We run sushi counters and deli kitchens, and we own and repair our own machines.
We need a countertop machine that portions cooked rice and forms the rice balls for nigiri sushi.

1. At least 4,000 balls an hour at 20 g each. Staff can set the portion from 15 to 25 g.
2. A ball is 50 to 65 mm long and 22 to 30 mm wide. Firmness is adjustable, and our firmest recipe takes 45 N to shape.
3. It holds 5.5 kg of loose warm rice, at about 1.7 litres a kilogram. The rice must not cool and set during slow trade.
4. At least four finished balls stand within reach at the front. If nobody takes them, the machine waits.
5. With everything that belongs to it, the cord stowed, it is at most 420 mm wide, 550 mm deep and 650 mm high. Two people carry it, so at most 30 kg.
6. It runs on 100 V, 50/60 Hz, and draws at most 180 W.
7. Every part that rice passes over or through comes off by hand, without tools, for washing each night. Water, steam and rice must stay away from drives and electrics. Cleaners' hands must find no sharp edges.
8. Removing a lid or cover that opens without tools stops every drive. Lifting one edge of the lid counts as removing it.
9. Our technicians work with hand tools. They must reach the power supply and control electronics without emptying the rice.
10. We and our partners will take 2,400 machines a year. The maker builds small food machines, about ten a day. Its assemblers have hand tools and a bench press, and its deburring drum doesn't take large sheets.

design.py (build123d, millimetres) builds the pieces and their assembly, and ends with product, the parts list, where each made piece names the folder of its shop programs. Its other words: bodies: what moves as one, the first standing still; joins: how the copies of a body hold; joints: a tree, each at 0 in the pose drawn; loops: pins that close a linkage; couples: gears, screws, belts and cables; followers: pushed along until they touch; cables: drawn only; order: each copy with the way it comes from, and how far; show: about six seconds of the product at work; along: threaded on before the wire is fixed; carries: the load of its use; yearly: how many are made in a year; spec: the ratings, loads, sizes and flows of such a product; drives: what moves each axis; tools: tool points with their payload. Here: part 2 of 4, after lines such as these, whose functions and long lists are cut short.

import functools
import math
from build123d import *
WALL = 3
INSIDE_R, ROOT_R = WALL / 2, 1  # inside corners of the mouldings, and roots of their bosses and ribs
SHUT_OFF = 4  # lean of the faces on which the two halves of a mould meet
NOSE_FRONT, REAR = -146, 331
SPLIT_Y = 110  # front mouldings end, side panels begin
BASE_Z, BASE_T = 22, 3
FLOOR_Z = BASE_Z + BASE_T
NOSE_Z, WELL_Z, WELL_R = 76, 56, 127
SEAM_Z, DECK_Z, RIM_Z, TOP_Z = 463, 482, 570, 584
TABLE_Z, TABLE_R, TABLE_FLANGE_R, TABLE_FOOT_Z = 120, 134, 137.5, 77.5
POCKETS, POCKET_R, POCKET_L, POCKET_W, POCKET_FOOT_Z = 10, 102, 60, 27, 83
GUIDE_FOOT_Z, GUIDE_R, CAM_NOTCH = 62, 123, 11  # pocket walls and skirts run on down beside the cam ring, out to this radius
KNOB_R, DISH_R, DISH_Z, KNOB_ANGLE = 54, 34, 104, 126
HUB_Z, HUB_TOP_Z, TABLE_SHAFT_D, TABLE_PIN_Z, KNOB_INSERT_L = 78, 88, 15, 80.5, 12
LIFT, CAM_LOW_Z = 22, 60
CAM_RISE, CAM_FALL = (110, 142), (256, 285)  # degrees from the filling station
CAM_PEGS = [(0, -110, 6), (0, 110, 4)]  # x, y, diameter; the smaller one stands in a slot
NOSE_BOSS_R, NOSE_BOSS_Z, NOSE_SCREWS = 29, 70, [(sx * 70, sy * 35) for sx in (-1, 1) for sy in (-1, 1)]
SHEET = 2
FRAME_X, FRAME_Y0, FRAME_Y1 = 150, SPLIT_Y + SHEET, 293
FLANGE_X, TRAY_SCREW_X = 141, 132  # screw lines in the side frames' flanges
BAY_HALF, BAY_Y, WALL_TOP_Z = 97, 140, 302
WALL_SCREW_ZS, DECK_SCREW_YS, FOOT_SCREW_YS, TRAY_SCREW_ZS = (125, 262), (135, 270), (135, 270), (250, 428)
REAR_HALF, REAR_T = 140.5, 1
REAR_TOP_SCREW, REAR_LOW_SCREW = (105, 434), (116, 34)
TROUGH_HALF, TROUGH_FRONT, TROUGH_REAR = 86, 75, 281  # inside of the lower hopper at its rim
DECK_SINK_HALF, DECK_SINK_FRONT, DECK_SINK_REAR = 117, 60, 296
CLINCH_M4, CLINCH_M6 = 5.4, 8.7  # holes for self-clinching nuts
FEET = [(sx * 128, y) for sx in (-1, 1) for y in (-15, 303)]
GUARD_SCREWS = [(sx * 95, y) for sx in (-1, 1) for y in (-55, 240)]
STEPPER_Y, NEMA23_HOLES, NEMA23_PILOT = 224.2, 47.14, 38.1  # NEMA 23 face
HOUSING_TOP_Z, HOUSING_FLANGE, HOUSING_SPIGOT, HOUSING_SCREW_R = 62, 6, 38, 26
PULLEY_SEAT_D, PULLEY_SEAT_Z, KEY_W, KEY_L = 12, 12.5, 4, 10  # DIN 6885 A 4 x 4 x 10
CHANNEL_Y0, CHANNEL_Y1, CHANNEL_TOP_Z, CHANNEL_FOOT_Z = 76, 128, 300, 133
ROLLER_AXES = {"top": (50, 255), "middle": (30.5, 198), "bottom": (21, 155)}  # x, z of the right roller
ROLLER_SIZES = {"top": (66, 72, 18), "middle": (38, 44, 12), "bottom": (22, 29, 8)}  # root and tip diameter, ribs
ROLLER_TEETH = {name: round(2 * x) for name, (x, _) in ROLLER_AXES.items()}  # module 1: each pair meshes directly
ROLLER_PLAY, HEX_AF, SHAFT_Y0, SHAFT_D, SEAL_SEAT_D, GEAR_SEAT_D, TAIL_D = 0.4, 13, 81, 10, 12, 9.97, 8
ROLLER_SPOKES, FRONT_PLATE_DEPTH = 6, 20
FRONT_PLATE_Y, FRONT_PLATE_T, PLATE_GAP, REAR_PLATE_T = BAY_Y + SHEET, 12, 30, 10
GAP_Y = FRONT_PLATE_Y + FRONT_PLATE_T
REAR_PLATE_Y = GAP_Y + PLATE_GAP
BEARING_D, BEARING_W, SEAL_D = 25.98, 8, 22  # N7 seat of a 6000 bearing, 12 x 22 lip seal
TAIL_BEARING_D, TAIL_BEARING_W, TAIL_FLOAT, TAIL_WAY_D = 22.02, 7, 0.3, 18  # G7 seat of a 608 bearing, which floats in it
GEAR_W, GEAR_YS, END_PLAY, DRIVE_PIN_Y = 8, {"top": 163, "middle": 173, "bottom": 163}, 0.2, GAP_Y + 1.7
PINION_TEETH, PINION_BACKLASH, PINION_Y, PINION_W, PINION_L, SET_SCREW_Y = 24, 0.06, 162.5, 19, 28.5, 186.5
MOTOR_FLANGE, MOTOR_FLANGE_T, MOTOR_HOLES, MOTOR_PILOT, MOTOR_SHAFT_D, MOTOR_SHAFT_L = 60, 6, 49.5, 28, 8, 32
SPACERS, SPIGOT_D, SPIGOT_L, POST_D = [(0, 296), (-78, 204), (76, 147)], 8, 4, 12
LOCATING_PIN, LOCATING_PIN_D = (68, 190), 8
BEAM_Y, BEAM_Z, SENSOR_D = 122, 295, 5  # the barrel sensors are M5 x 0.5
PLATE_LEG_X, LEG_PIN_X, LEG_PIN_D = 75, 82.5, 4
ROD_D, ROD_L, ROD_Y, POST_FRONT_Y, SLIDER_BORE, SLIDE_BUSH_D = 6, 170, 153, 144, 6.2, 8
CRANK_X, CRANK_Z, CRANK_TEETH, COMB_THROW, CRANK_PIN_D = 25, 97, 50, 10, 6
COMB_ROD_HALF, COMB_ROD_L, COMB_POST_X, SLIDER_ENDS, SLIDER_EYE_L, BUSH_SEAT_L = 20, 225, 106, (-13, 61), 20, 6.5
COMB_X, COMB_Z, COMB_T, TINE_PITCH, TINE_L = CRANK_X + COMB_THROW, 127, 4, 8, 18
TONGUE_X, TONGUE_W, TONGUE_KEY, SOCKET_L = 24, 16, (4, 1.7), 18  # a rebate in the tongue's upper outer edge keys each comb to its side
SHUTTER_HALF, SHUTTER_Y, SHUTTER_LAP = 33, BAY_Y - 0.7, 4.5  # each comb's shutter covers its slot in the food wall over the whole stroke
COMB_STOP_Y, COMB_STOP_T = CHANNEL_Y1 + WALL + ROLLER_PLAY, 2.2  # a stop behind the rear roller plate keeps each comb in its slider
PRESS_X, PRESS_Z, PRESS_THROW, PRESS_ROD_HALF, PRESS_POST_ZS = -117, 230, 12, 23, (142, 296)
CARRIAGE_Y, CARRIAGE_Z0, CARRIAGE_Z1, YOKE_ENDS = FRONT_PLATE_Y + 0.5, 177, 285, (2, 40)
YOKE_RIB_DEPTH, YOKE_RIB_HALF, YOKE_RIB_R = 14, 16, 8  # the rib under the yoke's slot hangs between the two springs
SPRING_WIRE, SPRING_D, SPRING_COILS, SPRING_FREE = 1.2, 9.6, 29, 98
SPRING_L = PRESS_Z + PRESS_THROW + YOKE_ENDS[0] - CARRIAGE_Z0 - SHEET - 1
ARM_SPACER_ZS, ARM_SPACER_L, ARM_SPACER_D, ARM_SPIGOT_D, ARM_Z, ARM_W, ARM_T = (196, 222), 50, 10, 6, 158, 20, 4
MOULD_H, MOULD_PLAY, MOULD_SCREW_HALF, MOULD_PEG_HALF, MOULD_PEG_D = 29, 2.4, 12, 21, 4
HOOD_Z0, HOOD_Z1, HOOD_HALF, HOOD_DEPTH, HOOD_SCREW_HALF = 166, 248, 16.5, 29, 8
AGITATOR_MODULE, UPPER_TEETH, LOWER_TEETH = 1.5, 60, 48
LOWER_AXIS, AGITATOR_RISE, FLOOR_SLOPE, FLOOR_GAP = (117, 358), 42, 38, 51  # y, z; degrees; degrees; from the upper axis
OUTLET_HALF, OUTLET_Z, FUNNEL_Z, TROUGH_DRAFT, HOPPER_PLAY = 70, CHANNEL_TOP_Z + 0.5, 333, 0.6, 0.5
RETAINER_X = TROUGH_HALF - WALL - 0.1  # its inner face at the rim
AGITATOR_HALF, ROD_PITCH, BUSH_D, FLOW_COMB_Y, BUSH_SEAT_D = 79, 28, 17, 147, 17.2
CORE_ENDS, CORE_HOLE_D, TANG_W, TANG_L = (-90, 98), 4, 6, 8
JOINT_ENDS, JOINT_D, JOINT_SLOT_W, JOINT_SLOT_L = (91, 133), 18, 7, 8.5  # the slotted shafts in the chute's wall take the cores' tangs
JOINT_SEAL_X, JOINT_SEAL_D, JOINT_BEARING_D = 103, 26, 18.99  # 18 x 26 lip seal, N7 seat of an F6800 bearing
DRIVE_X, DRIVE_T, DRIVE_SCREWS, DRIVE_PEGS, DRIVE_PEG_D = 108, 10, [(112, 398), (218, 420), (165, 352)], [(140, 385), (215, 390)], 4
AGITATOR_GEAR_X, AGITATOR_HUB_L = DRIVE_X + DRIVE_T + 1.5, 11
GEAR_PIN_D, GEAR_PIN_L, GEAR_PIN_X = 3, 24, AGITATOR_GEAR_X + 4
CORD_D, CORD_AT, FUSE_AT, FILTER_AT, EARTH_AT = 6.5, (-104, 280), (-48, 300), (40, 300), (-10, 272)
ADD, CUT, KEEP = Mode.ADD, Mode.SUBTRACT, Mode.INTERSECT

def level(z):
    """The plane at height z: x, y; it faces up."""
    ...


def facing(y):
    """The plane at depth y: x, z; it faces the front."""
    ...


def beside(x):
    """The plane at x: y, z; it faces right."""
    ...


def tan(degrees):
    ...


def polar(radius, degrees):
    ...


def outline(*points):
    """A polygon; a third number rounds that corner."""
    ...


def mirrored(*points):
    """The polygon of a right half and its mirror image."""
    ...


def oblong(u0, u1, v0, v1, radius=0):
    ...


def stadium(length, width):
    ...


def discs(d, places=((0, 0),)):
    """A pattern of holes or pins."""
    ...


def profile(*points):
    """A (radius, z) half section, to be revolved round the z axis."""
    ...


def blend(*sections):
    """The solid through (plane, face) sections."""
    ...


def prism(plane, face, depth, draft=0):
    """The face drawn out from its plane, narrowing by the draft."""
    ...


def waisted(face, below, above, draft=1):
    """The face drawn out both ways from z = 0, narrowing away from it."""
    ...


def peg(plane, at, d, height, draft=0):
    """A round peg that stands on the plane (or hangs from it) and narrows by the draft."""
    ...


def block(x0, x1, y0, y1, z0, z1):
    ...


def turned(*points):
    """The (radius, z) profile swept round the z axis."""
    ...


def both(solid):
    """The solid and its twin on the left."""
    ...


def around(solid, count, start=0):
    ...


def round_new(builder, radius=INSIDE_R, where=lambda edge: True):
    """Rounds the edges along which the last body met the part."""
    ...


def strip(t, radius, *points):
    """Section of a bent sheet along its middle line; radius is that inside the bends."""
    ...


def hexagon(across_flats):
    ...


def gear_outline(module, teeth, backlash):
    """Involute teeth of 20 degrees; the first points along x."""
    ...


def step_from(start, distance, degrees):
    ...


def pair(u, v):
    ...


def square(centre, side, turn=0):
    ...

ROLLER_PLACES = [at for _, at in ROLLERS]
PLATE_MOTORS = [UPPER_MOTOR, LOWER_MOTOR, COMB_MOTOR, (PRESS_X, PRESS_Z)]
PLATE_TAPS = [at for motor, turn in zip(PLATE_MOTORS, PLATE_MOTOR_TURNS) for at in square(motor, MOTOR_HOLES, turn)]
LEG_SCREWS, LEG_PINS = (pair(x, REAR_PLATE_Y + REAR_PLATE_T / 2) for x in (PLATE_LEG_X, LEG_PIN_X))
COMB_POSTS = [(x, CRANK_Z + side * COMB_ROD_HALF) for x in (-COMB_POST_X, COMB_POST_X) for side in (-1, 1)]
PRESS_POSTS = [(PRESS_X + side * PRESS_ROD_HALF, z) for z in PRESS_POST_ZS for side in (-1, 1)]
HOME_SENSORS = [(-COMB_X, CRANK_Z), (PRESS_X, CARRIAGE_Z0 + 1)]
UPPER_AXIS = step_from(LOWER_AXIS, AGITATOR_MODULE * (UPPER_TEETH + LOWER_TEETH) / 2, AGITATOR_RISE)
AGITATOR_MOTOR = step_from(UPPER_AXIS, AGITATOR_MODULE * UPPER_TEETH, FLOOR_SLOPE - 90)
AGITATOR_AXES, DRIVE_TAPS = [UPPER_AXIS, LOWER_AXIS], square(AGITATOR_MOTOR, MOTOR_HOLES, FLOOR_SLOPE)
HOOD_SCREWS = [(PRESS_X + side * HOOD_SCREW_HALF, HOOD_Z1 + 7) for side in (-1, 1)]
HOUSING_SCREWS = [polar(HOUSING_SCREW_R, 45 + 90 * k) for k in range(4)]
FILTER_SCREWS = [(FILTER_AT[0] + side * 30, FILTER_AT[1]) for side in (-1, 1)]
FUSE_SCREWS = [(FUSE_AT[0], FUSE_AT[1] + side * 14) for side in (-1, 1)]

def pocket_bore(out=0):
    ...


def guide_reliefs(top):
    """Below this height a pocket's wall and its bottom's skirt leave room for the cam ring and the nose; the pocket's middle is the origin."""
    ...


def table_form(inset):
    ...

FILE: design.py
def make_turntable():
    under = TABLE_Z - WALL + 1
    with BuildPart(mode=Mode.PRIVATE) as tube:
        extrude(level(under) * stadium(POCKET_L + 4, POCKET_W + 4.4).translate((-0.2, 0)), GUIDE_FOOT_Z - under, taper=0.55)
        add(guide_reliefs(POCKET_FOOT_Z), mode=CUT)
    mouth = prism(level(TABLE_Z), stadium(POCKET_L + 1, POCKET_W + 1), -1.2, 30)  # leads the press mould in
    with BuildPart() as table:
        add(table_form(0))
        revolve(profile((TABLE_R, TABLE_FOOT_Z), (TABLE_FLANGE_R, TABLE_FOOT_Z), (TABLE_FLANGE_R - 0.3, TABLE_FOOT_Z + 2), (TABLE_R, TABLE_FOOT_Z + 3)))
        for side in (-1, 1):  # two beads down the rim at each pocket
            add(around(peg(level(TABLE_FOOT_Z + 1), polar(TABLE_R - 0.4, side * 2.7), 4.6, TABLE_Z - TABLE_FOOT_Z - 3, 0.9), POCKETS, 90))
        add(table_form(WALL), mode=CUT)
        add(around(tube.solid().translate((POCKET_R, 0, 0)), POCKETS, 90))
        add(around(prism(level(under), oblong(TABLE_R - 12, TABLE_R - 1.5, -11, 11), POCKET_FOOT_Z - under, 0.55), POCKETS, 90))
        add(around(prism(level(under), oblong(KNOB_R + 2, POCKET_R - POCKET_L / 2, -1.1, 1.1), -20, 0.6), POCKETS, 90))  # ribs
        add(around(pocket_bore().translate((POCKET_R, 0, 0)), POCKETS, 90), mode=CUT)
        add(around(mouth.translate((POCKET_R, 0, 0)), POCKETS, 90), mode=CUT)
        add(peg(level(HUB_TOP_Z - 1), (0, 0), 22.5, HUB_Z - HUB_TOP_Z + 1, 1))  # hub with the slot for the drive pin
        add(peg(level(HUB_Z), (0, 0), TABLE_SHAFT_D + 0.3, HUB_TOP_Z - HUB_Z, 0.5), mode=CUT)
        extrude(level(HUB_Z) * oblong(-13, 13, -2.06, 2.06), 5, taper=0.6, mode=CUT)
    return table.part


@functools.cache
def knob_form(inset):
    i = inset
    with BuildPart() as form:
        revolve(profile((0, DISH_Z - 2.5 - i), (KNOB_R - 0.3 - i, DISH_Z - 2.5 - i), (KNOB_R - 0.6 - i, TABLE_Z - i, 0 if i else 1), (0, TABLE_Z - i)))
        with BuildPart(mode=CUT):  # the dish, less the grip bar across it
            revolve(profile((0, DISH_Z - i), (DISH_R - 4 + i, DISH_Z - i, 9 + i), (DISH_R + 0.3 + i, TABLE_Z + 1), (0, TABLE_Z + 1)))
            extrude(beside(-50) * mirrored((5.6 - i, DISH_Z - 4), (4.4 - i, TABLE_Z - 1.5 - i, 3 - i)), 100, mode=CUT)
    return form.solid()


def make_centre_knob():
    with BuildPart() as knob:
        add(knob_form(0))
        add(knob_form(2.5), mode=CUT)
        with BuildPart():  # boss for the insert, which runs on up inside the grip bar
            add([knob_form(1.25), peg(level(HUB_TOP_Z), (0, 0), 20, KNOB_INSERT_L + 1)])
            add(peg(level(TABLE_Z), (0, 0), 16, HUB_TOP_Z - TABLE_Z, 1), mode=KEEP)
        with BuildPart():  # the ring round the boss clamps the table's hub
            add([knob_form(1.25), peg(level(HUB_TOP_Z), (0, 0), 32, DISH_Z - HUB_TOP_Z - 1)])
            revolve(profile((12.2, HUB_TOP_Z), (13.8, HUB_TOP_Z), (14.4, TABLE_Z), (11.6, TABLE_Z)), mode=KEEP)
        with BuildPart(mode=CUT):
            add([knob_form(2.2), peg(level(HUB_TOP_Z), (0, 0), 20, KNOB_INSERT_L + 1)])
            revolve(profile((0, HUB_TOP_Z), (4.47, HUB_TOP_Z), (4.47, HUB_TOP_Z + KNOB_INSERT_L), (4.1, TABLE_Z), (0, TABLE_Z)), mode=KEEP)
    return knob.part


BOTTOM_SKIRT, BOTTOM_GUIDE, BOTTOM_KEEL = 20, TABLE_Z - LIFT - GUIDE_FOOT_Z, TABLE_Z - LIFT - CAM_LOW_Z
BOTTOM_PLAY, BOTTOM_RIB_D, BOTTOM_RIB_ANGLE = 0.45, 2.4, 30  # the gate's scar lies between the two guide ribs of one end, 1.1 clear of the pocket
BOTTOM_L, BOTTOM_W, BOTTOM_RIM, BOTTOM_ROOT_R = POCKET_L - 2.2, POCKET_W - 2 * BOTTOM_PLAY, 0.8, 0.7


def bottom_dish(rise):
    """All that lies over a pocket bottom's dished face, raised by so much."""
    return prism(facing(20), mirrored((16, 0.3 + rise, 12), (36, 4.4 + rise), (36, 10)), 40)


@functools.cache
def bottom_hollow(grow=0):
    with BuildPart() as hollow:
        extrude(level(-BOTTOM_GUIDE) * stadium(BOTTOM_L - 3.7 + 2 * grow, BOTTOM_W - 3.7 + 2 * grow), BOTTOM_GUIDE + 4, taper=0.8)
        add(bottom_dish(grow - 2), mode=CUT)
        round_new(hollow, ROOT_R)
    return hollow.solid()


def make_pocket_bottom():
    """Its dished face lies at z = 0; its skirt has the pocket's draft, and is guided over 36 mm."""
    keel = mirrored((4.5, -BOTTOM_KEEL, 4), (11.5, -BOTTOM_SKIRT), (11.5, -1))
    rib_x, rib_y = step_from(((POCKET_L - POCKET_W) / 2, 0), (BOTTOM_W - BOTTOM_RIB_D) / 2, BOTTOM_RIB_ANGLE)
    over_cam, over_nose = guide_reliefs(-BOTTOM_SKIRT)
    with BuildPart() as bottom:
        add(waisted(stadium(BOTTOM_L, BOTTOM_W), BOTTOM_GUIDE, 6, 0.55))
        add([peg(level(0), at, BOTTOM_RIB_D, height, 0.55) for at in pair(rib_x, rib_y) + pair(rib_x, -rib_y) for height in (2, -BOTTOM_SKIRT)])  # two guide ribs at each end
        add(bottom_dish(BOTTOM_RIM), mode=CUT)
        with BuildPart(mode=CUT) as dish:  # leaves a narrow rim
            add(bottom_dish(0))
            extrude(level(6) * stadium(BOTTOM_L - 2, BOTTOM_W - 2), -6, taper=3, mode=KEEP)
            round_new(dish, ROOT_R / 2)
        add(bottom_hollow(), mode=CUT)
        add([over_cam, *both(over_nose)], mode=CUT)  # both ends clear the nose, so it goes in either way round
        with BuildPart() as ribs:  # two crossed ribs reach down to the cam ring
            extrude(beside(-3) * keel, 6)
            loft([level(-1) * oblong(-1.3, 1.3, -12, 12), level(-BOTTOM_KEEL) * oblong(-0.9, 0.9, -11.6, 11.6)], ruled=True, mode=KEEP)
            loft([level(-1) * oblong(-14, 14, -0.9, 0.9), level(-BOTTOM_KEEL + 3) * oblong(-3, 3, -0.55, 0.55)], ruled=True)
            round_new(ribs, BOTTOM_ROOT_R, lambda edge: edge.length > BOTTOM_SKIRT)
        round_new(bottom, BOTTOM_ROOT_R, lambda edge: edge.length > 5)
    return bottom.part


def make_cam_ring():
    """Low from the filling station to one step past the press, high across the front."""
    high = CAM_LOW_Z + LIFT
    with BuildPart() as ring:
        revolve(profile((POCKET_R - 2, WELL_Z), (POCKET_R + 2, WELL_Z), (POCKET_R + 1.6, high), (POCKET_R - 1.6, high)))
        low_from, low_to = CAM_FALL[1] + 90, CAM_RISE[0] + 90 + 360
        extrude(level(CAM_LOW_Z) * outline((0, 0), *[polar(170, low_from + (low_to - low_from) * k / 3) for k in range(4)]), 40, mode=CUT)
        for (start, end), way in ((CAM_RISE, 1), (CAM_FALL, -1)):
            half = POCKET_R * math.sin(math.radians(end - start) / 2)
            ramp = outline((-way * (half + 1), CAM_LOW_Z), (-way * half, CAM_LOW_Z), (way * (half + 0.1 * half), high + 0.05 * LIFT), (-way * (half + 1), high + 5))
            add(prism(beside(POCKET_R - 20), ramp, 30).rotate(Axis.Z, 90 + (start + end) / 2), mode=CUT)
        revolve(profile((POCKET_R - 8, WELL_Z), (POCKET_R + 14, WELL_Z), (POCKET_R + 14, WELL_Z + WALL), (POCKET_R - 7.8, WELL_Z + WALL)))
        (x0, y0, d0), (x1, y1, d1) = CAM_PEGS
        extrude(level(WELL_Z) * discs(d0 + 0.4, [(x0, y0)]), WALL, mode=CUT)
        extrude(level(WELL_Z) * stadium(d1 + 2.4, d1 + 0.4).rotate(Axis.Z, 90).translate((x1, y1)), WALL, mode=CUT)
    return ring.part


# ================================================================ lower hopper and agitators
def floor_z(y, out=0):
    """Height of the lower hopper's sloping floor, out below its inner face."""
    foot = step_from(UPPER_AXIS, FLOOR_GAP + out, FLOOR_SLOPE - 90)
    return foot[1] + (y - foot[0]) * tan(FLOOR_SLOPE)


@functools.cache
def trough_form(out):
    lean = lambda z: (DECK_Z - z) * tan(TROUGH_DRAFT) - out
    top, low, knee = DECK_Z - 0.3, OUTLET_Z, 158 + 0.6 * out
    side = outline((TROUGH_FRONT - out, top), (TROUGH_FRONT + lean(low), low), (CHANNEL_Y1 - 2 + 1.4 * out, low), (knee, floor_z(knee, out), 20 + out),
                   (TROUGH_REAR - 1 + out, floor_z(TROUGH_REAR - 1 + out, out), 20 + out), (TROUGH_REAR + out, top))
    front = mirrored((TROUGH_HALF + out, top + 1), (TROUGH_HALF - lean(FUNNEL_Z), FUNNEL_Z - 0.4 * out, 12 + out), (OUTLET_HALF - 0.9 + 1.35 * out, low - 1))
    with BuildPart() as form:
        extrude(beside(-120) * side, 240)
        extrude(facing(300) * front, 260, mode=KEEP)
    return form.solid()


def trough_slots():
    """The agitators' bushes drop into these; their outer ends lean, and clear the cores' tangs in the flange."""
    slots, outer_end = [], Plane((CORE_ENDS[1] + 2, 0, DECK_Z - WALL), (0, 1, 0), (-1, 0, tan(SHUT_OFF)))
    for y, z in (LOWER_AXIS, UPPER_AXIS):
        half, open_half = BUSH_SEAT_D / 2, BUSH_SEAT_D / 2 + (DECK_Z - z) * tan(SHUT_OFF - 1)
        with BuildSketch() as slot:
            add(outline((y - half, z), (y + half, z), (y + open_half, DECK_Z), (y - open_half, DECK_Z)))
            with Locations((y, z)):
                Circle(half)
        slots += both(prism(beside(RETAINER_X - 2), slot.face(), CORE_ENDS[1] - RETAINER_X + 5).split(outer_end))
    return slots


def make_lower_hopper():
    with BuildPart() as hopper:
        extrude(level(DECK_Z - 0.3) * oblong(0.4 - DECK_SINK_HALF, DECK_SINK_HALF - 0.4, DECK_SINK_FRONT + 1, DECK_SINK_REAR - 1, 8), -WALL, taper=2)  # flange that lies in the deck
        fillet(hopper.edges().group_by(Axis.Z)[0], INSIDE_R)
        add(trough_form(WALL))
        add(trough_form(0), mode=CUT)
        add(trough_slots(), mode=CUT)
    return hopper.part


def agitator(rods, radius):
    """Resin sleeve with flattened rods, moulded over the core; its axis is x."""
    oval = lambda wide, thick: Face(Wire([Edge.make_ellipse(wide / 2, thick / 2)])).rotate(Axis.Z, 90)
    rod = blend((level(2), oval(15.4, 5.2)), (level(radius), oval(6, 3)))
    with BuildPart() as body:
        add(turned((0, -AGITATOR_HALF), (7.5, -AGITATOR_HALF), (8.2, -AGITATOR_HALF + 1), (8.2, AGITATOR_HALF - 1), (7.5, AGITATOR_HALF), (0, AGITATOR_HALF)).rotate(Axis.Y, 90))
        add([rod.translate(((k - (rods - 1) / 2) * ROD_PITCH, 0, 0)).rotate(Axis.X, 90 * k + turn) for k in range(rods) for turn in (0, 180)])
        add(make_agitator_core(), mode=CUT)
    return body.part


def make_upper_agitator():
    return agitator(6, FLOOR_GAP - 5)


def make_lower_agitator():
    return agitator(5, 36)


CORE_HOLES = [(k - 2) * ROD_PITCH for k in range(5)]
CORE_PROFILE = [(0, CORE_ENDS[0]), (4.5, CORE_ENDS[0]), (5, CORE_ENDS[0] + 0.5), (5, CORE_ENDS[1] - 0.5), (4.5, CORE_ENDS[1]), (0, CORE_ENDS[1])]


@functools.cache
def make_agitator_core():
    """Nothing on it is wider than the bar, so that bushes and retainers slide off by hand."""
    with BuildPart() as core:
        add(turned(*CORE_PROFILE).rotate(Axis.Y, 90))
        add([block(CORE_ENDS[1] - TANG_L, CORE_ENDS[1], side * TANG_W / 2, side * SHAFT_D, -SHAFT_D, SHAFT_D) for side in (-1, 1)], mode=CUT)
        extrude(level(-6) * discs(CORE_HOLE_D, [(x, 0) for x in CORE_HOLES]), 12, mode=CUT)  # the resin keys into these
    return core.part


CLIP_X, JOINT_BEARING_X = AGITATOR_GEAR_X + AGITATOR_HUB_L + 0.1, DRIVE_X - 1
# from the wet end: slotted head, shoulder, bearing seat, gear seat
JOINT_PROFILE = [(0, JOINT_ENDS[0]), (JOINT_D / 2 - 1, JOINT_ENDS[0]), (JOINT_D / 2, JOINT_ENDS[0] + 1), (JOINT_D / 2, JOINT_BEARING_X - 0.5), (6.2, JOINT_BEARING_X - 0.5), (6.2, JOINT_BEARING_X), (SHAFT_D / 2, JOINT_BEARING_X),
                 (SHAFT_D / 2, AGITATOR_GEAR_X - 0.5), (GEAR_SEAT_D / 2, AGITATOR_GEAR_X), (GEAR_SEAT_D / 2, JOINT_ENDS[1] - 0.5), (GEAR_SEAT_D / 2 - 0.5, JOINT_ENDS[1]), (0, JOINT_ENDS[1])]


def make_joint_shaft():
    """Its slot stands upright when the motor is parked, and the agitators then lift out with their hopper."""
    with BuildPart() as shaft:
        revolve(profile(*JOINT_PROFILE))
        revolve(profile((4, CLIP_X), (6, CLIP_X), (6, CLIP_X + 1.1), (4, CLIP_X + 1.1)), mode=CUT)
        extrude(level(JOINT_ENDS[0]) * oblong(-JOINT_D, JOINT_D, -JOINT_SLOT_W / 2, JOINT_SLOT_W / 2), JOINT_SLOT_L, mode=CUT)
        extrude(beside(-6) * discs(GEAR_PIN_D, [(0, GEAR_PIN_X)]), 12, mode=CUT)
    return shaft.part


def drive_plate_plan():
    motor = square(AGITATOR_MOTOR, MOTOR_FLANGE + 2, FLOOR_SLOPE)
    return outline((99, 340, 12), (103, 406, 8), (170, 432, 15), (227, 429, 9), (241, 381, 20), (*motor[3], 6), (*motor[2], 6), (190, 340, 10))


def make_drive_plate():
    """Carries the agitator motor and the two joint shafts, on the dry side of the chute."""
    wet, dry = beside(DRIVE_X), beside(DRIVE_X + DRIVE_T)
    with BuildPart() as plate:
        extrude(wet * drive_plate_plan(), DRIVE_T)
        for places, d in ((AGITATOR_AXES, JOINT_BEARING_D), ([AGITATOR_MOTOR], MOTOR_PILOT + 0.05), (DRIVE_TAPS, 4), (DRIVE_SCREWS, 4.5), (DRIVE_PEGS, DRIVE_PEG_D)):
            extrude(wet * discs(d, places), DRIVE_T, mode=CUT)
        add([peg(face, at, JOINT_BEARING_D + 0.6, way, 45) for face, way in ((wet, 1), (dry, -1)) for at in AGITATOR_AXES], mode=CUT)  # lead-ins
        add([peg(wet, at, DRIVE_PEG_D + 0.6, 1, 45) for at in DRIVE_PEGS], mode=CUT)
    return plate.part


def make_agitator_bush():
    with BuildPart() as bush:
        revolve(profile((5.1, 0), (12, 0), (12, 2), (BUSH_D / 2, 2), (BUSH_D / 2 - 0.1, 10), (5.2, 10)))
    return bush.part


FLOW_EAR_Z = DECK_Z - 24


def make_retainer():
    """Lies flat on the hopper's wall over its two slots, holds the two bushes and carries the flow comb."""
    (y0, z0), (y1, z1), top = LOWER_AXIS, UPPER_AXIS, DECK_Z - 0.3
    with BuildPart() as plate:
        extrude(outline((y0 - 19, top, 3), (y0 - 13, z0 - 12.5, 10), (y0 + 8, z0 - 12.5, 10), (y1 + 15, z1 - 6, 10), (y1 + 15, top, 3)), WALL)
        extrude(discs(BUSH_SEAT_D, (LOWER_AXIS, UPPER_AXIS)), WALL, mode=CUT)
        extrude(oblong(FLOW_COMB_Y - SHEET / 2 - 0.2, FLOW_COMB_Y + SHEET / 2 + 0.2, FLOW_EAR_Z, DECK_Z), WALL, mode=CUT)
    return plate.part


def make_flow_comb():
    top, ear, bar = DECK_Z - 8.6, FLOW_EAR_Z, DECK_Z - 31
    with BuildPart() as comb:
        with BuildSketch():
            add(mirrored((TROUGH_HALF - 0.6, top, 2), (TROUGH_HALF - 0.6, ear), (RETAINER_X - 0.7, ear), (RETAINER_X - 0.7, bar, 3)))
            with GridLocations(ROD_PITCH, 0, 5, 1):
                add(mirrored((6, bar + 1), (4, UPPER_AXIS[1], 3.5)))
        extrude(amount=SHEET)
    return comb.part


def webbed_wheel(module, teeth, z, bore):
    """A moulded gear's web and its ring of teeth, from z upward."""
    rim = module * (teeth / 2 - 1.25) - 2.4
    teeth = Face(gear_outline(module, teeth, 0.12 * module).outer_wire(), [Wire.make_circle(rim + 1)])
    web = turned((bore, z + 2.5), (rim, z + 2.5, INSIDE_R), (rim + 0.1, z), (rim + 1, z), (rim + 1, z + GEAR_W), (rim + 0.1, z + GEAR_W), (rim, z + GEAR_W - 2.5, INSIDE_R), (bore, z + GEAR_W - 2.5))
    return web, prism(level(z), teeth, GEAR_W)


def hub(d, z0, widest, z1):
    """A hub that narrows both ways from its widest place."""
    return turned((0, z0), (d / 2 - (widest - z0) * tan(0.7), z0), (d / 2, widest), (d / 2 - (z1 - widest) * tan(0.7), z1), (0, z1))


def agitator_gear(teeth):
    web, ring = webbed_wheel(AGITATOR_MODULE, teeth, AGITATOR_HUB_L - GEAR_W, 7)
    pocket, half = GEAR_PIN_X + GEAR_PIN_D / 2 - AGITATOR_GEAR_X, GEAR_PIN_L / 2 + 0.4
    with BuildPart() as gear:
        add(web)
        add(hub(16.2, 0, AGITATOR_HUB_L - GEAR_W / 2, AGITATOR_HUB_L))
        extrude(level(pocket + 1) * oblong(-half - 2.7, half + 2.7, -4.7, 4.7, 2), -pocket - 1, taper=1)  # a walled pocket takes the shaft's cross pin
        extrude(oblong(-half, half, -GEAR_PIN_D / 2 - 0.1, GEAR_PIN_D / 2 + 0.1), pocket, taper=0.6, mode=CUT)
        extrude(discs(SHAFT_D + 0.1), AGITATOR_HUB_L, mode=CUT)
        add(peg(level(0), (0, 0), SHAFT_D + 1, 0.6, 45), mode=CUT)
        add(ring)
    return gear.part


def make_large_agitator_gear():
    return agitator_gear(UPPER_TEETH)


def make_small_agitator_gear():
    return agitator_gear(LOWER_TEETH)


# ================================================================ roller bay
def channel_plan(inset, reach=0):
    """The side walls of the rice channel: round the top rollers, and in past the locating pins."""
    (x, z), pin_z, i = ROLLER_AXES["top"], LOCATING_PIN[1], inset
    with BuildSketch() as plan:
        add(mirrored((79 - i, CHANNEL_TOP_Z + reach), (79 - i, z), (70 - i, z - 30), (70 - i, pin_z + 14 + 0.6 * i), (61 - i, pin_z + 8 + 0.6 * i), (61 - i, pin_z - 8 - 0.6 * i),
                     (70 - i, pin_z - 14 - 0.6 * i), (70 - i, CHANNEL_FOOT_Z - reach)))
        with Locations((-x, z), (x, z)):
            Circle(44 - i)
    return plan.face()


def plate_plan(foot):
    """Outline of both roller plates, with the ears for the locating pins."""
    with BuildSketch() as plan:
        add(channel_plan(0))
        add(oblong(-LOCATING_PIN[0] - 11, LOCATING_PIN[0] + 11, LOCATING_PIN[1] - 17, LOCATING_PIN[1] + 17, 6))
        if foot < CHANNEL_FOOT_Z:
            add(oblong(-70, 70, foot, CHANNEL_FOOT_Z + 8, 3))
    return plan.face()


LOCATING_PINS = [(side * LOCATING_PIN[0], LOCATING_PIN[1]) for side in (-1, 1)]


def stripper_plan(inset):
    """A blade that strips the middle roller and leads the rice onto the bottom one, 0.7 clear of their ribs, and its web to the side wall."""
    i = inset
    return outline((15 + i, 181.3 - 2 * i), (15 + i, 169.1 + 1.4 * i), (18 - i, 170.1 + 0.7 * i), (18 - i, 172.8 + i), (69, 161.5 + i), (69, 164.5 - i), (18 - i, 175.8 - i), (18 - i, 178.9 - 0.5 * i))


@functools.cache
def rear_roller_moulding():
    depth = CHANNEL_Y1 - CHANNEL_Y0
    with BuildPart() as plate:
        extrude(facing(CHANNEL_Y1) * channel_plan(0), depth, taper=0.6)
        extrude(facing(CHANNEL_Y0) * channel_plan(WALL - 0.55, 3), -depth, taper=0.6, mode=CUT)
        add(both(blend((facing(CHANNEL_Y1), stripper_plan(0)), (facing(CHANNEL_Y0), stripper_plan(0.55)))))
        extrude(facing(CHANNEL_Y1) * plate_plan(CHANNEL_FOOT_Z), -WALL)
        extrude(facing(CHANNEL_Y1) * discs(16.5, ROLLER_PLACES), -WALL, mode=CUT)
        extrude(facing(CHANNEL_Y1) * discs(LOCATING_PIN_D + 0.3, LOCATING_PINS), -WALL, mode=CUT)
    return plate.solid()


def make_rear_roller_plate():
    with BuildPart() as plate:
        add(rear_roller_moulding())
        extrude(beside(-BAY_HALF) * discs(5, [(BEAM_Y, BEAM_Z)]), 2 * BAY_HALF, mode=CUT)  # way of the light beam
    return plate.part


FRONT_PLATE_NUT_Y = CHANNEL_Y0 - FRONT_PLATE_DEPTH


def make_front_roller_plate():
    """A ribbed tray, whose foot stays over the cut rice; the ribs lead the rice's push into the bosses of the two thumb nuts."""
    foot, front, ribbed = COMB_Z + 1, FRONT_PLATE_NUT_Y, facing(CHANNEL_Y0 - WALL + 0.5)
    plan, (pin_x, pin_z) = plate_plan(foot), LOCATING_PIN
    with BuildSketch() as sunk:
        add(plan)
        offset(amount=-1.7, kind=Kind.INTERSECTION)
    runs = [((-x, z), (x, z)) for x, z in ((pin_x, pin_z), (85, 236), (92, 266))] + [((side * pin_x, pin_z), (side * x, z)) for side in (-1, 1) for x, z in ((0, 290), (pin_x, 299), (30, foot + 1))]
    with BuildPart() as plate:
        extrude(facing(CHANNEL_Y0) * plan, FRONT_PLATE_DEPTH, taper=0.6)
        extrude(facing(front) * sunk.face(), WALL - FRONT_PLATE_DEPTH, taper=0.6, mode=CUT)
        with BuildPart():
            add([prism(ribbed, strip(2.2, 0, *run), FRONT_PLATE_DEPTH, 0.6) for run in runs] + [peg(ribbed, at, 14, FRONT_PLATE_DEPTH, 1) for at in LOCATING_PINS])
            extrude(facing(CHANNEL_Y0) * plan, FRONT_PLATE_DEPTH, taper=0.6, mode=KEEP)
        extrude(beside(-100) * outline((CHANNEL_Y0, foot), (CHANNEL_Y0 - 8, foot), (front, 165), (front, 275), (CHANNEL_Y0 - 8, 292), (CHANNEL_Y0 - 8, 305), (CHANNEL_Y0, 305)), 200, mode=KEEP)
        add([peg(facing(CHANNEL_Y0), at, LOCATING_PIN_D + 0.5, FRONT_PLATE_DEPTH - WALL, 0.55) for at in LOCATING_PINS], mode=CUT)
        extrude(facing(front) * discs(5.4, LOCATING_PINS), -WALL, mode=CUT)
    return plate.part


ROLLER_L = CHANNEL_Y1 - CHANNEL_Y0 - 2 * ROLLER_PLAY


def roller(name):
    """A ribbed drum, closed in front at z = 0, with a hexagon socket open to the rear."""
    root, tip, ribs = ROLLER_SIZES[name]
    shrink = ROLLER_L * tan(0.55)
    star = lambda less: outline(*[polar(r - less, 360 * k / ribs + side * math.degrees((w - 0.4 * less) / r)) for k in range(ribs) for r, w, side in ((root / 2, 1.9, -1), (tip / 2, 0.7, -1), (tip / 2, 0.7, 1), (root / 2, 1.9, 1))])
    with BuildPart() as drum:
        loft([level(0) * star(1.3 * shrink), level(ROLLER_L) * star(0)], ruled=True)
        if root > 30:
            revolve(profile((10.2, 2.5), (root / 2 - 3.2, 2.5), (root / 2 - 2.6, ROLLER_L), (9.7, ROLLER_L)), mode=CUT)
        if root > 60:  # spokes
            add(around(blend((level(2), oblong(9, root / 2 - 2, -1.2, 1.2)), (level(ROLLER_L), oblong(9, root / 2 - 2, -0.7, 0.7))), ROLLER_SPOKES, 30))
        loft([level(2.5) * hexagon(HEX_AF + 0.05), level(ROLLER_L) * hexagon(HEX_AF + 1)], ruled=True, mode=CUT)
    return drum.part


def make_top_roller():
    return roller("top")


def make_middle_roller():
    return roller("middle")


def make_bottom_roller():
    return roller("bottom")


def comb(side):
    """A parting comb with its shutter, stop and drive tongue; the tines of the two sides pass between each other."""
    middle = (CHANNEL_Y0 + CHANNEL_Y1) / 2
    tines = [middle + (k - 2.5) * TINE_PITCH + side * TINE_PITCH / 4 for k in range(6)]
    edge = [point for y in tines for point in ((-2, y - 1.85), (-2 - TINE_L, y - 1.5), (-2 - TINE_L, y + 1.5), (-2, y + 1.85))]
    inner, outer, shoulder, end = TONGUE_X - TONGUE_W / 2, TONGUE_X + TONGUE_W / 2, ROD_Y - SOCKET_L / 2 - 0.1, ROD_Y + SOCKET_L / 2
    plan = [(-2, CHANNEL_Y0 + ROLLER_PLAY), *edge, (-2, CHANNEL_Y1 + 1), (inner - 1, SHUTTER_Y - 3), (inner - 1, shoulder), (inner, shoulder), (inner, end, 2), (outer, end, 2), (outer, shoulder), (outer + 1, shoulder),
            (outer + 1, CHANNEL_Y1 - 4, 6), (14, CHANNEL_Y0 + ROLLER_PLAY, 4)]
    shutter = oblong(side * TONGUE_X - SHUTTER_HALF, side * TONGUE_X + SHUTTER_HALF, SHUTTER_Y - 2.2, SHUTTER_Y, 0.8)
    stop = oblong(side * TONGUE_X - COMB_STOP_T / 2, side * TONGUE_X + COMB_STOP_T / 2, COMB_STOP_Y, SHUTTER_Y - 1, 0.8)
    with BuildPart() as blade:
        extrude(outline(*[(side * p[0], *p[1:]) for p in plan]), COMB_T - 0.1, taper=1)
        add(waisted(shutter, SHUTTER_LAP, COMB_T + SHUTTER_LAP))
        extrude(stop, COMB_T + SHUTTER_LAP, taper=1)
        add(block(side * (outer - TONGUE_KEY[0]), side * (outer + 2), shoulder - 0.2, end, COMB_T - 0.1 - TONGUE_KEY[1], COMB_T), mode=CUT)
        extrude(facing(CHANNEL_Y1) * outline((side * (-3 - TINE_L), 0.6), (side * (7 - TINE_L), COMB_T), (side * (-3 - TINE_L), COMB_T)), 60, mode=CUT)  # bevelled tips
    return blade.part


def make_right_comb():
    return comb(1)


def make_left_comb():
    return comb(-1)


@functools.cache
def mould_form(inset):
    i = inset
    with BuildPart() as form:
        extrude(level(i) * stadium(POCKET_L - MOULD_PLAY - 2 * i, POCKET_W - MOULD_PLAY - 2 * i), -MOULD_H, taper=0.6)
        extrude(facing(20) * mirrored((14, i - MOULD_H + 5, 14), (31, i - MOULD_H - 0.5), (31, -MOULD_H - 5)), 40, mode=CUT)
    return form.solid()


def make_press_mould():
    with BuildPart() as mould:
        add(mould_form(0))
        add(mould_form(2.5), mode=CUT)
        for side in (-1, 1):
            add(peg(level(6 - MOULD_H), (side * MOULD_SCREW_HALF, 0), 10, MOULD_H - 6, 1))
            add(peg(level(0), (side * MOULD_SCREW_HALF, 0), 5.04, 8 - MOULD_H, 0.55), mode=CUT)
            add(peg(level(4 - MOULD_H), (side * MOULD_PEG_HALF, 0), MOULD_PEG_D + 0.5, MOULD_H - 1, 0.75))  # its tip enters the arm
    return mould.part

@functools.cache
def hood_form(inset):
    i = inset
    with BuildPart() as form:
        extrude(facing(SPLIT_Y + i) * oblong(PRESS_X - HOOD_HALF + i, PRESS_X + HOOD_HALF - i, HOOD_Z0 - 10, HOOD_Z1 - i, 5 - i), HOOD_DEPTH, taper=1)
        fillet(form.edges().group_by(Axis.Y)[0], 3.5 - i)
        extrude(beside(PRESS_X - 30) * outline((SPLIT_Y + 5, HOOD_Z0), (SPLIT_Y - 35, HOOD_Z0 + 2.2), (SPLIT_Y - 35, HOOD_Z0 - 20), (SPLIT_Y + 5, HOOD_Z0 - 20)), 60, mode=CUT)
    return form.solid()


def make_press_hood():
    """Covers the slot in which the press arm runs."""
    with BuildPart() as hood:
        add(hood_form(0))
        extrude(facing(SPLIT_Y) * oblong(PRESS_X - 14, PRESS_X + 14, HOOD_Z1 - 6, HOOD_Z1 + 13, 4), 2.5)
        add(hood_form(2), mode=CUT)
        extrude(facing(SPLIT_Y) * discs(4.5, HOOD_SCREWS), 2.5, mode=CUT)
    return hood.part


# ================================================================ gear unit
GEAR_HUB_L, GEAR_BORE = PLATE_GAP - 2 * END_PLAY, SHAFT_D


def roller_gear(name):
    z = GEAR_YS[name] - GAP_Y - END_PLAY
    web, ring = webbed_wheel(1, ROLLER_TEETH[name], z, 7)
    with BuildPart() as gear:
        add(web)
        add(hub(16, 0, z + GEAR_W / 2, GEAR_HUB_L))
        round_new(gear)
        extrude(discs(GEAR_BORE), GEAR_HUB_L, mode=CUT)
        extrude(oblong(-9, 9, -1.55, 1.55), 3, mode=CUT)  # takes the shaft's cross pin
        add(ring)
    return gear.part


def make_top_gear():
    return roller_gear("top")


def make_middle_gear():
    return roller_gear("middle")


def make_bottom_gear():
    return roller_gear("bottom")


CRANK_GEAR_Y, CRANK_HUB_L = GEAR_YS["bottom"], 12


def make_crank_gear():
    web, ring = webbed_wheel(1, CRANK_TEETH, 0, 5)
    with BuildPart() as gear:
        add(web)
        for x in (0, COMB_THROW):
            add(hub(12.4, 0, GEAR_W / 2, CRANK_HUB_L - (1 if x else 0)).translate((x, 0, 0)))
        extrude(discs(ROD_D + 0.1), CRANK_HUB_L, mode=CUT)
        extrude(discs(CRANK_PIN_D - 0.04, [(COMB_THROW, 0)]), CRANK_HUB_L, mode=CUT)
        add(ring)
    return gear.part


def cross_slot(throw, grow):
    """A crank pin works in it, across the slide."""
    return stadium(2 * throw + CRANK_PIN_D + 0.6 + 2 * grow, CRANK_PIN_D + 0.1 + 2 * grow).rotate(Axis.Z, 90)


SOCKET_Y = COMB_Z + COMB_T / 2 - CRANK_Z


def socket_plan(grow):
    """The tongue's section, with the rebate that keys it."""
    inner, outer, low, high = TONGUE_X - TONGUE_W / 2 - grow, TONGUE_X + TONGUE_W / 2 + grow, SOCKET_Y - COMB_T / 2 - grow, SOCKET_Y + COMB_T / 2 + grow
    wide, deep = TONGUE_KEY
    return outline((inner, low), (outer, low), (outer, high - deep), (outer - wide + 0.2, high - deep), (outer - wide + 0.2, high), (inner, high))


def make_comb_slider():
    """Two bushes far apart guide it along x on the upper rod, and an eye on the lower rod keeps it upright. Turned over, it serves the other side."""
    (x0, x1), rod, wall = SLIDER_ENDS, COMB_ROD_HALF, 2.6
    sides = (TONGUE_X - TONGUE_W / 2 - wall, TONGUE_X + TONGUE_W / 2 + wall)
    with BuildPart() as slider:
        extrude(level(-1.5) * outline((x0 + 2, -rod), (5, -rod), (5, 5 - rod), (x1 - 4, rod), (sides[1], SOCKET_Y), (sides[0], SOCKET_Y), (x0 + 2, rod)), 3)
        extrude(beside(x0) * discs(SLIDE_BUSH_D + 4.6, [(rod, 0)]), x1 - x0)
        extrude(beside(x0) * discs(11, [(-rod, 0)]), SLIDER_EYE_L)
        add(waisted(cross_slot(COMB_THROW, 2.5), 6, 6))
        add(waisted(oblong(*sides, SOCKET_Y - COMB_T / 2 - wall, SOCKET_Y + COMB_T / 2 + wall, 1.5), SOCKET_L / 2, SOCKET_L / 2))
        for x in (sides[0] + wall / 2, sides[1] - wall / 2):  # ribs
            add(waisted(oblong(x - 1, x + 1, rod, SOCKET_Y - COMB_T / 2 - 1), 5, 5))
        for way in (-1, 1):
            loft([level(0) * socket_plan(0.1), level(way * SOCKET_L / 2) * socket_plan(0.19)], ruled=True, mode=CUT)
            extrude(level(6 * way) * cross_slot(COMB_THROW, 0.08), -6 * way, taper=0.55, mode=CUT)
        for x, way in ((x0, 1), (x1, -1)):  # seats of the bushes, reamed H7
            add([peg(beside(x), (rod, 0), SLIDE_BUSH_D, BUSH_SEAT_L * way), peg(beside(x + BUSH_SEAT_L * way), (rod, 0), SLIDE_BUSH_D - 0.4, way * ((x1 - x0) / 2 - BUSH_SEAT_L), 0.55)], mode=CUT)
        extrude(beside(x0) * discs(SLIDER_BORE, [(-rod, 0)]), SLIDER_EYE_L, mode=CUT)
    return slider.part


def make_press_yoke():
    """Slides along x on the two rods, and leaves room under its eyes for long springs. z points to the rear."""
    (x0, x1), rod = YOKE_ENDS, PRESS_ROD_HALF
    rib = outline((0, -YOKE_RIB_HALF), (0, YOKE_RIB_HALF), (-YOKE_RIB_DEPTH, YOKE_RIB_HALF, YOKE_RIB_R), (-YOKE_RIB_DEPTH, -YOKE_RIB_HALF, YOKE_RIB_R))
    with BuildPart() as yoke:
        extrude(level(-1.5) * oblong(x0 + 1, x1 - 2, -rod, rod), 3)
        extrude(level(-1.5) * rib, 3)  # backs the wall on which the crank pin presses
        extrude(beside(x0) * discs(11, pair(rod, 0)), x1 - x0)
        add(waisted(cross_slot(PRESS_THROW, 2.1), 3, 6))
        extrude(level(6) * cross_slot(PRESS_THROW, 0.08), -9, taper=0.55, mode=CUT)
        extrude(beside(x0) * discs(SLIDER_BORE, pair(rod, 0)), x1 - x0, mode=CUT)
    return yoke.part


def make_overload_spring():
    bore = SPRING_D / 2 - SPRING_WIRE
    with BuildPart() as spring:
        revolve(profile((bore, 0), (SPRING_D / 2, 0), (SPRING_D / 2, SPRING_L), (bore, SPRING_L)))
    return spring.part


def tapped(d, z, depth, way):
    """A blind thread of that depth from the face at z, with its tap drill running on."""
    core = {4: 3.3, 6: 5}[d] / 2
    return turned((0, z), (d / 2, z), (d / 2, z + way * depth), (core, z + way * depth), (core, z + way * (depth + 0.7 * d)), (0, z + way * (depth + 0.7 * d + 0.6 * core)))


CENTRE_D = 2.5  # centre holes of 90 degrees stay in the long shafts
HEX_L = CHANNEL_Y1 + 6 - SHAFT_Y0
JOURNAL_Z, TAIL_Z = GAP_Y - BEARING_W - SHAFT_Y0, REAR_PLATE_Y - SHAFT_Y0
ROLLER_SHAFT_L = TAIL_Z + TAIL_BEARING_W + 0.5
# from the front: hexagon, seal seat, bearing seat, gear seat, seat of the rear bearing; each is smaller than the one before
ROLLER_SHAFT_PROFILE = [(0, 0), (6, 0), (7.6, 1.6), (7.6, HEX_L), (SEAL_SEAT_D / 2, HEX_L), (SEAL_SEAT_D / 2, JOURNAL_Z - 0.8), (SEAL_SEAT_D / 2 - 0.3, JOURNAL_Z), (SHAFT_D / 2, JOURNAL_Z),
                        (SHAFT_D / 2, JOURNAL_Z + BEARING_W - 0.5), (GEAR_SEAT_D / 2, JOURNAL_Z + BEARING_W), (GEAR_SEAT_D / 2, TAIL_Z - 0.3), (GEAR_SEAT_D / 2 - 0.3, TAIL_Z), (TAIL_D / 2, TAIL_Z),
                        (TAIL_D / 2, ROLLER_SHAFT_L - 0.5), (TAIL_D / 2 - 0.5, ROLLER_SHAFT_L), (CENTRE_D / 2, ROLLER_SHAFT_L), (0, ROLLER_SHAFT_L - CENTRE_D / 2)]


def make_roller_shaft():
    with BuildPart() as shaft:
        extrude(hexagon(HEX_AF), ROLLER_SHAFT_L)
        revolve(profile(*ROLLER_SHAFT_PROFILE), mode=KEEP)
        extrude(beside(-8) * discs(3, [(0, DRIVE_PIN_Y - SHAFT_Y0)]), 16, mode=CUT)
    return shaft.part


# from the gear plate forward: M6 stud, hexagon, pin, M5 stud
PIN_HEX_L, PIN_END = BAY_Y - CHANNEL_Y1 - WALL, BAY_Y - FRONT_PLATE_NUT_Y - WALL - 0.5
PIN_L = PIN_END + 15
LOCATING_PIN_PROFILE = [(0, -12), (2.3, -12), (3, -11.3), (3, -2), (2.3, -2), (2.3, 0), (5.9, 0), (5.9, PIN_HEX_L), (LOCATING_PIN_D / 2, PIN_HEX_L), (LOCATING_PIN_D / 2, PIN_END - 1), (LOCATING_PIN_D / 2 - 0.6, PIN_END),
                        (1.9, PIN_END), (1.9, PIN_END + 2), (2.5, PIN_END + 2), (2.5, PIN_L - 0.6), (1.9, PIN_L), (CENTRE_D / 2, PIN_L), (0, PIN_L - CENTRE_D / 2)]


def make_locating_pin():
    with BuildPart() as pin:
        extrude(level(-12) * hexagon(10), PIN_L + 12)
        revolve(profile(*LOCATING_PIN_PROFILE), mode=KEEP)
    return pin.part


def spigot_end(z, way, d=SPIGOT_D, length=SPIGOT_L, body=POST_D):
    r = d / 2 - 0.01
    return [(0, z + way * length), (r - 0.4, z + way * length), (r, z + way * (length - 0.4)), (r, z), (body / 2, z)]


TAP_DEPTH, POST_L = 10, REAR_PLATE_Y - POST_FRONT_Y
SPACER_PROFILE = spigot_end(0, -1) + spigot_end(PLATE_GAP, 1)[::-1]
POST_PROFILE = [(0, 0), (POST_D / 2 - 0.5, 0), (POST_D / 2, 0.5)] + spigot_end(POST_L, 1)[::-1]


def make_plate_spacer():
    with BuildPart() as spacer:
        revolve(profile(*SPACER_PROFILE))
        add([tapped(4, -SPIGOT_L, TAP_DEPTH, 1), tapped(4, PLATE_GAP + SPIGOT_L, TAP_DEPTH, -1)], mode=CUT)
    return spacer.part


def make_rod_post():
    with BuildPart() as post:
        revolve(profile(*POST_PROFILE))
        add([tapped(4, 0, ROD_Y - POST_FRONT_Y - 1, 1), tapped(4, POST_L + SPIGOT_L, TAP_DEPTH, -1)], mode=CUT)
        extrude(beside(-8) * discs(ROD_D + 0.03, [(0, ROD_Y - POST_FRONT_Y)]), 16, mode=CUT)
    return post.part


ARM_THREAD = 12
ARM_SPACER_ENDS = [spigot_end(z, way, ARM_SPIGOT_D, t - 0.2, ARM_SPACER_D) for z, way, t in ((0, -1, SHEET), (ARM_SPACER_L, 1, ARM_T))]


def make_arm_spacer():
    """Its spigots stand in reamed holes of the carriage and the arm."""
    rear, front = ARM_SPACER_ENDS
    with BuildPart() as spacer:
        revolve(profile(*rear, *front[::-1]))
        add([tapped(4, rear[0][1], ARM_THREAD, 1), tapped(4, front[0][1], ARM_THREAD, -1)], mode=CUT)
    return spacer.part


# from the rear gear plate forward: press seat, collar, journal, clip groove
STUB_COLLAR = REAR_PLATE_Y - CRANK_GEAR_Y - CRANK_HUB_L - 0.1
STUB_GROOVE = STUB_COLLAR + CRANK_HUB_L + 0.2
STUB_PROFILE = [(0, -9), (3.5, -9), (4.015, -8), (4.015, 0), (5, 0), (5, STUB_COLLAR), (3, STUB_COLLAR), (3, STUB_GROOVE), (2.5, STUB_GROOVE), (2.5, STUB_GROOVE + 0.8), (3, STUB_GROOVE + 0.8),
                (3, STUB_GROOVE + 1.7), (2.7, STUB_GROOVE + 2), (0, STUB_GROOVE + 2)]


def make_stub_axle():
    with BuildPart() as axle:
        revolve(profile(*STUB_PROFILE))
    return axle.part


HUB_D, MOTOR_BORE = 18, MOTOR_SHAFT_D + 0.02
PINION_PROFILE = [(0, 0), (PINION_TEETH / 2 + 0.5, 0), (PINION_TEETH / 2 + 1, 0.5), (PINION_TEETH / 2 + 1, PINION_W), (HUB_D / 2, PINION_W), (HUB_D / 2, PINION_L - 0.5), (HUB_D / 2 - 0.5, PINION_L), (0, PINION_L)]
CRANK_Y, CRANK_D, CRANK_T, CRANK_L, CRANK_SCREW_Z = 161.5, 35, 9, 21, 15
CRANK_PROFILE = [(0, 0), (CRANK_D / 2 - 0.5, 0), (CRANK_D / 2, 0.5), (CRANK_D / 2, CRANK_T), (HUB_D / 2, CRANK_T), (HUB_D / 2, CRANK_L - 0.5), (HUB_D / 2 - 0.5, CRANK_L), (0, CRANK_L)]


def motor_bore(length):
    r = MOTOR_BORE / 2
    return turned((0, 0), (r, 0), (r, length - 0.4), (r + 0.4, length), (0, length))


def make_pinion():
    with BuildPart() as pinion:
        extrude(gear_outline(1, PINION_TEETH, PINION_BACKLASH), PINION_L)
        revolve(profile(*PINION_PROFILE), mode=KEEP)
        add(motor_bore(PINION_L), mode=CUT)
        extrude(beside(0) * discs(4, [(0, SET_SCREW_Y - PINION_Y)]), HUB_D, mode=CUT)
    return pinion.part


def make_press_crank():
    with BuildPart() as crank:
        revolve(profile(*CRANK_PROFILE))
        add(motor_bore(CRANK_L), mode=CUT)
        extrude(beside(0) * discs(4, [(0, CRANK_SCREW_Z)]), HUB_D, mode=CUT)
        extrude(discs(CRANK_PIN_D - 0.01, [(PRESS_THROW, 0)]), CRANK_T, mode=CUT)
    return crank.part


def front_plate_plan():
    return mirrored((85, COMB_Z + 11, 5), (85, 222, 8), (70, 240, 8), (70, 272, 8), (16, WALL_TOP_Z + 2, 8))


def make_front_gear_plate():
    rear = facing(GAP_Y)
    with BuildPart() as plate:
        extrude(rear * front_plate_plan(), FRONT_PLATE_T)
        for places, d, depth in ((ROLLER_PLACES, BEARING_D, BEARING_W), (SPACERS, SPIGOT_D, SPIGOT_L + 0.5)):  # seats
            extrude(rear * discs(d, places), depth, mode=CUT)
        for places, d in ((ROLLER_PLACES, SEAL_D), (SPACERS, 4.5), (LOCATING_PINS, 6)):
            extrude(rear * discs(d, places), FRONT_PLATE_T, mode=CUT)
        for places, d, depth in ((ROLLER_PLACES, BEARING_D, 0), (ROLLER_PLACES, SEAL_D, BEARING_W), (SPACERS, SPIGOT_D, 0)):  # lead-ins
            add([peg(rear.offset(depth), at, d + 1, 1, 45) for at in places], mode=CUT)
    return plate.part


def rear_plate_plan():
    leg, wide = PLATE_LEG_X, COMB_POST_X + 8
    return outline((-147, 132, 6), (-wide, 132, 10), (-wide, 64, 6), (-leg - 12, 64, 8), (-leg - 12, FLOOR_Z), (-leg + 12, FLOOR_Z), (-leg + 12, 64, 12), (leg - 12, 64, 12), (leg - 12, FLOOR_Z), (leg + 12, FLOOR_Z), (leg + 12, 64, 8),
                   (wide, 64, 6), (wide, 126, 10), (109, 140, 10), (109, 234, 8), (66, 276, 10), (10, 305, 8), (-147, 305, 6))


STUBS = [(side * CRANK_X, CRANK_Z) for side in (-1, 1)]
LEG_THREAD, LEG_PIN_DEPTH = 13, 10


def make_rear_gear_plate():
    front, spigots = facing(REAR_PLATE_Y), SPACERS + COMB_POSTS + PRESS_POSTS
    with BuildPart() as plate:
        extrude(front * rear_plate_plan(), -REAR_PLATE_T)
        for places, d, depth in ((ROLLER_PLACES, TAIL_BEARING_D, TAIL_BEARING_W + TAIL_FLOAT), (spigots, SPIGOT_D, SPIGOT_L + 0.5)):  # seats and their lead-ins
            extrude(front * discs(d, places), -depth, mode=CUT)
            add([peg(front, at, d + 1, -1, 45) for at in places], mode=CUT)
        for places, d in ((ROLLER_PLACES, TAIL_WAY_D), (spigots, 4.5), (PLATE_MOTORS, MOTOR_PILOT + 0.05), (PLATE_TAPS, 4), (STUBS, 8), (HOME_SENSORS, SENSOR_D)):
            extrude(front * discs(d, places), -REAR_PLATE_T, mode=CUT)
        add([tapped(4, FLOOR_Z, LEG_THREAD, 1).translate(at) for at in LEG_SCREWS], mode=CUT)
        r = LEG_PIN_D / 2
        seat = turned((0, 0), (r, 0), (r, LEG_PIN_DEPTH), (r - 0.1, LEG_PIN_DEPTH), (r - 0.1, LEG_PIN_DEPTH + 0.5), (0, LEG_PIN_DEPTH + 1.6))
        add([seat.translate((*at, FLOOR_Z)) for at in LEG_PINS], mode=CUT)  # dowels place the unit, and so the press, on the base
    return plate.part


# ================================================================ table bearing
STUD_Z, STUD_END_Z, SEAT_END_Z = HUB_TOP_Z - 0.5, HUB_TOP_Z + KNOB_INSERT_L + 0.5, FLOOR_Z - 0.15
TABLE_SHAFT_PROFILE = [(0, PULLEY_SEAT_Z + 0.3), (5.5, PULLEY_SEAT_Z + 0.3), (5.99, PULLEY_SEAT_Z + 0.8), (5.99, SEAT_END_Z), (7, SEAT_END_Z), (7.5, SEAT_END_Z + 0.5), (7.5, HOUSING_TOP_Z), (10, HOUSING_TOP_Z),
                       (10, HUB_Z - 0.5), (9.5, HUB_Z), (7.5, HUB_Z), (7.5, STUD_Z - 0.6), (6.9, STUD_Z), (3.1, STUD_Z), (3.1, STUD_Z + 2.5), (4, STUD_Z + 2.5), (4, STUD_END_Z - 0.9), (3.1, STUD_END_Z), (0, STUD_END_Z)]
KEY_Z, KEYWAY_DEPTH = PULLEY_SEAT_Z + 1.4 + KEY_L / 2, 2.5


def make_table_shaft():
    with BuildPart() as shaft:
        revolve(profile(*TABLE_SHAFT_PROFILE))
        add(tapped(4, PULLEY_SEAT_Z + 0.3, TAP_DEPTH, 1), mode=CUT)
        extrude(beside(PULLEY_SEAT_D / 2 - KEYWAY_DEPTH) * stadium(KEY_L, KEY_W).rotate(Axis.Z, 90).translate((0, KEY_Z)), 4, mode=CUT)
        extrude(beside(-10) * discs(4, [(0, TABLE_PIN_Z)]), 20, mode=CUT)
    return shaft.part


HOUSING_FOOT_Z = FLOOR_Z - 2
HOUSING_OUTSIDE = [(HOUSING_SPIGOT / 2 - 0.5, HOUSING_FOOT_Z), (HOUSING_SPIGOT / 2, HOUSING_FOOT_Z + 0.5), (HOUSING_SPIGOT / 2, FLOOR_Z), (31, FLOOR_Z), (31, FLOOR_Z + HOUSING_FLANGE), (21, FLOOR_Z + HOUSING_FLANGE),
                   (21, HOUSING_TOP_Z - 0.5), (20.5, HOUSING_TOP_Z)]
SEAT_R, SEAT_W = 15.99, 9  # N7 seats of two 6002 bearings
HOUSING_INSIDE = [(SEAT_R + 0.5, HOUSING_FOOT_Z), (SEAT_R, HOUSING_FOOT_Z + 0.5), (SEAT_R, FLOOR_Z + SEAT_W), (14, FLOOR_Z + SEAT_W), (14, HOUSING_TOP_Z - SEAT_W), (SEAT_R, HOUSING_TOP_Z - SEAT_W),
                  (SEAT_R, HOUSING_TOP_Z - 0.5), (SEAT_R + 0.5, HOUSING_TOP_Z)]


def make_bearing_housing():
    with BuildPart() as housing:
        revolve(profile(*HOUSING_OUTSIDE, *HOUSING_INSIDE[::-1]))
        extrude(level(FLOOR_Z) * discs(4.5, HOUSING_SCREWS), HOUSING_FLANGE, mode=CUT)
    return housing.part


# ================================================================ sheet metal
BASE_REAR = REAR - REAR_T - 2 * BASE_T


def make_base_plate():
    top, outer = level(FLOOR_Z), REAR - REAR_T
    with BuildPart() as base:
        extrude(top * mirrored((FRAME_X, NOSE_FRONT + 7, 98), (FRAME_X, BASE_REAR - 11, 4), (FRAME_X - 12, BASE_REAR)), -BASE_T)
        extrude(beside(-130) * strip(BASE_T, BASE_T, (BASE_REAR - 5, BASE_Z + BASE_T / 2), (outer - BASE_T / 2, BASE_Z + BASE_T / 2), (outer - BASE_T / 2, 45)), 260)
        extrude(top * discs(HOUSING_SPIGOT + 0.3), -BASE_T, mode=CUT)
        for at, length, width in [((0, STEPPER_Y), NEMA23_PILOT + 6, NEMA23_PILOT + 0.4)] + [(at, 10, 4.5) for at in square((0, STEPPER_Y), NEMA23_HOLES)]:  # slots that tension the belt
            extrude(top * stadium(length, width).rotate(Axis.Z, 90).translate(at), -BASE_T, mode=CUT)
        extrude(top * discs(LEG_PIN_D + 0.02, LEG_PINS[:1]), -BASE_T, mode=CUT)
        extrude(top * stadium(LEG_PIN_D + 1.2, LEG_PIN_D + 0.1).translate(LEG_PINS[1]), -BASE_T, mode=CUT)
        clear = NOSE_SCREWS + LEG_SCREWS + [at for y in FOOT_SCREW_YS for at in pair(FLANGE_X, y)]
        for places, d in ((clear, 4.5), (HOUSING_SCREWS + GUARD_SCREWS + FILTER_SCREWS + FUSE_SCREWS + [EARTH_AT], CLINCH_M4), (FEET, CLINCH_M6), ([CORD_AT], 15)):
            extrude(top * discs(d, places), -BASE_T, mode=CUT)
        extrude(facing(outer) * discs(CLINCH_M4, pair(*REAR_LOW_SCREW)), BASE_T, mode=CUT)
    return base.part
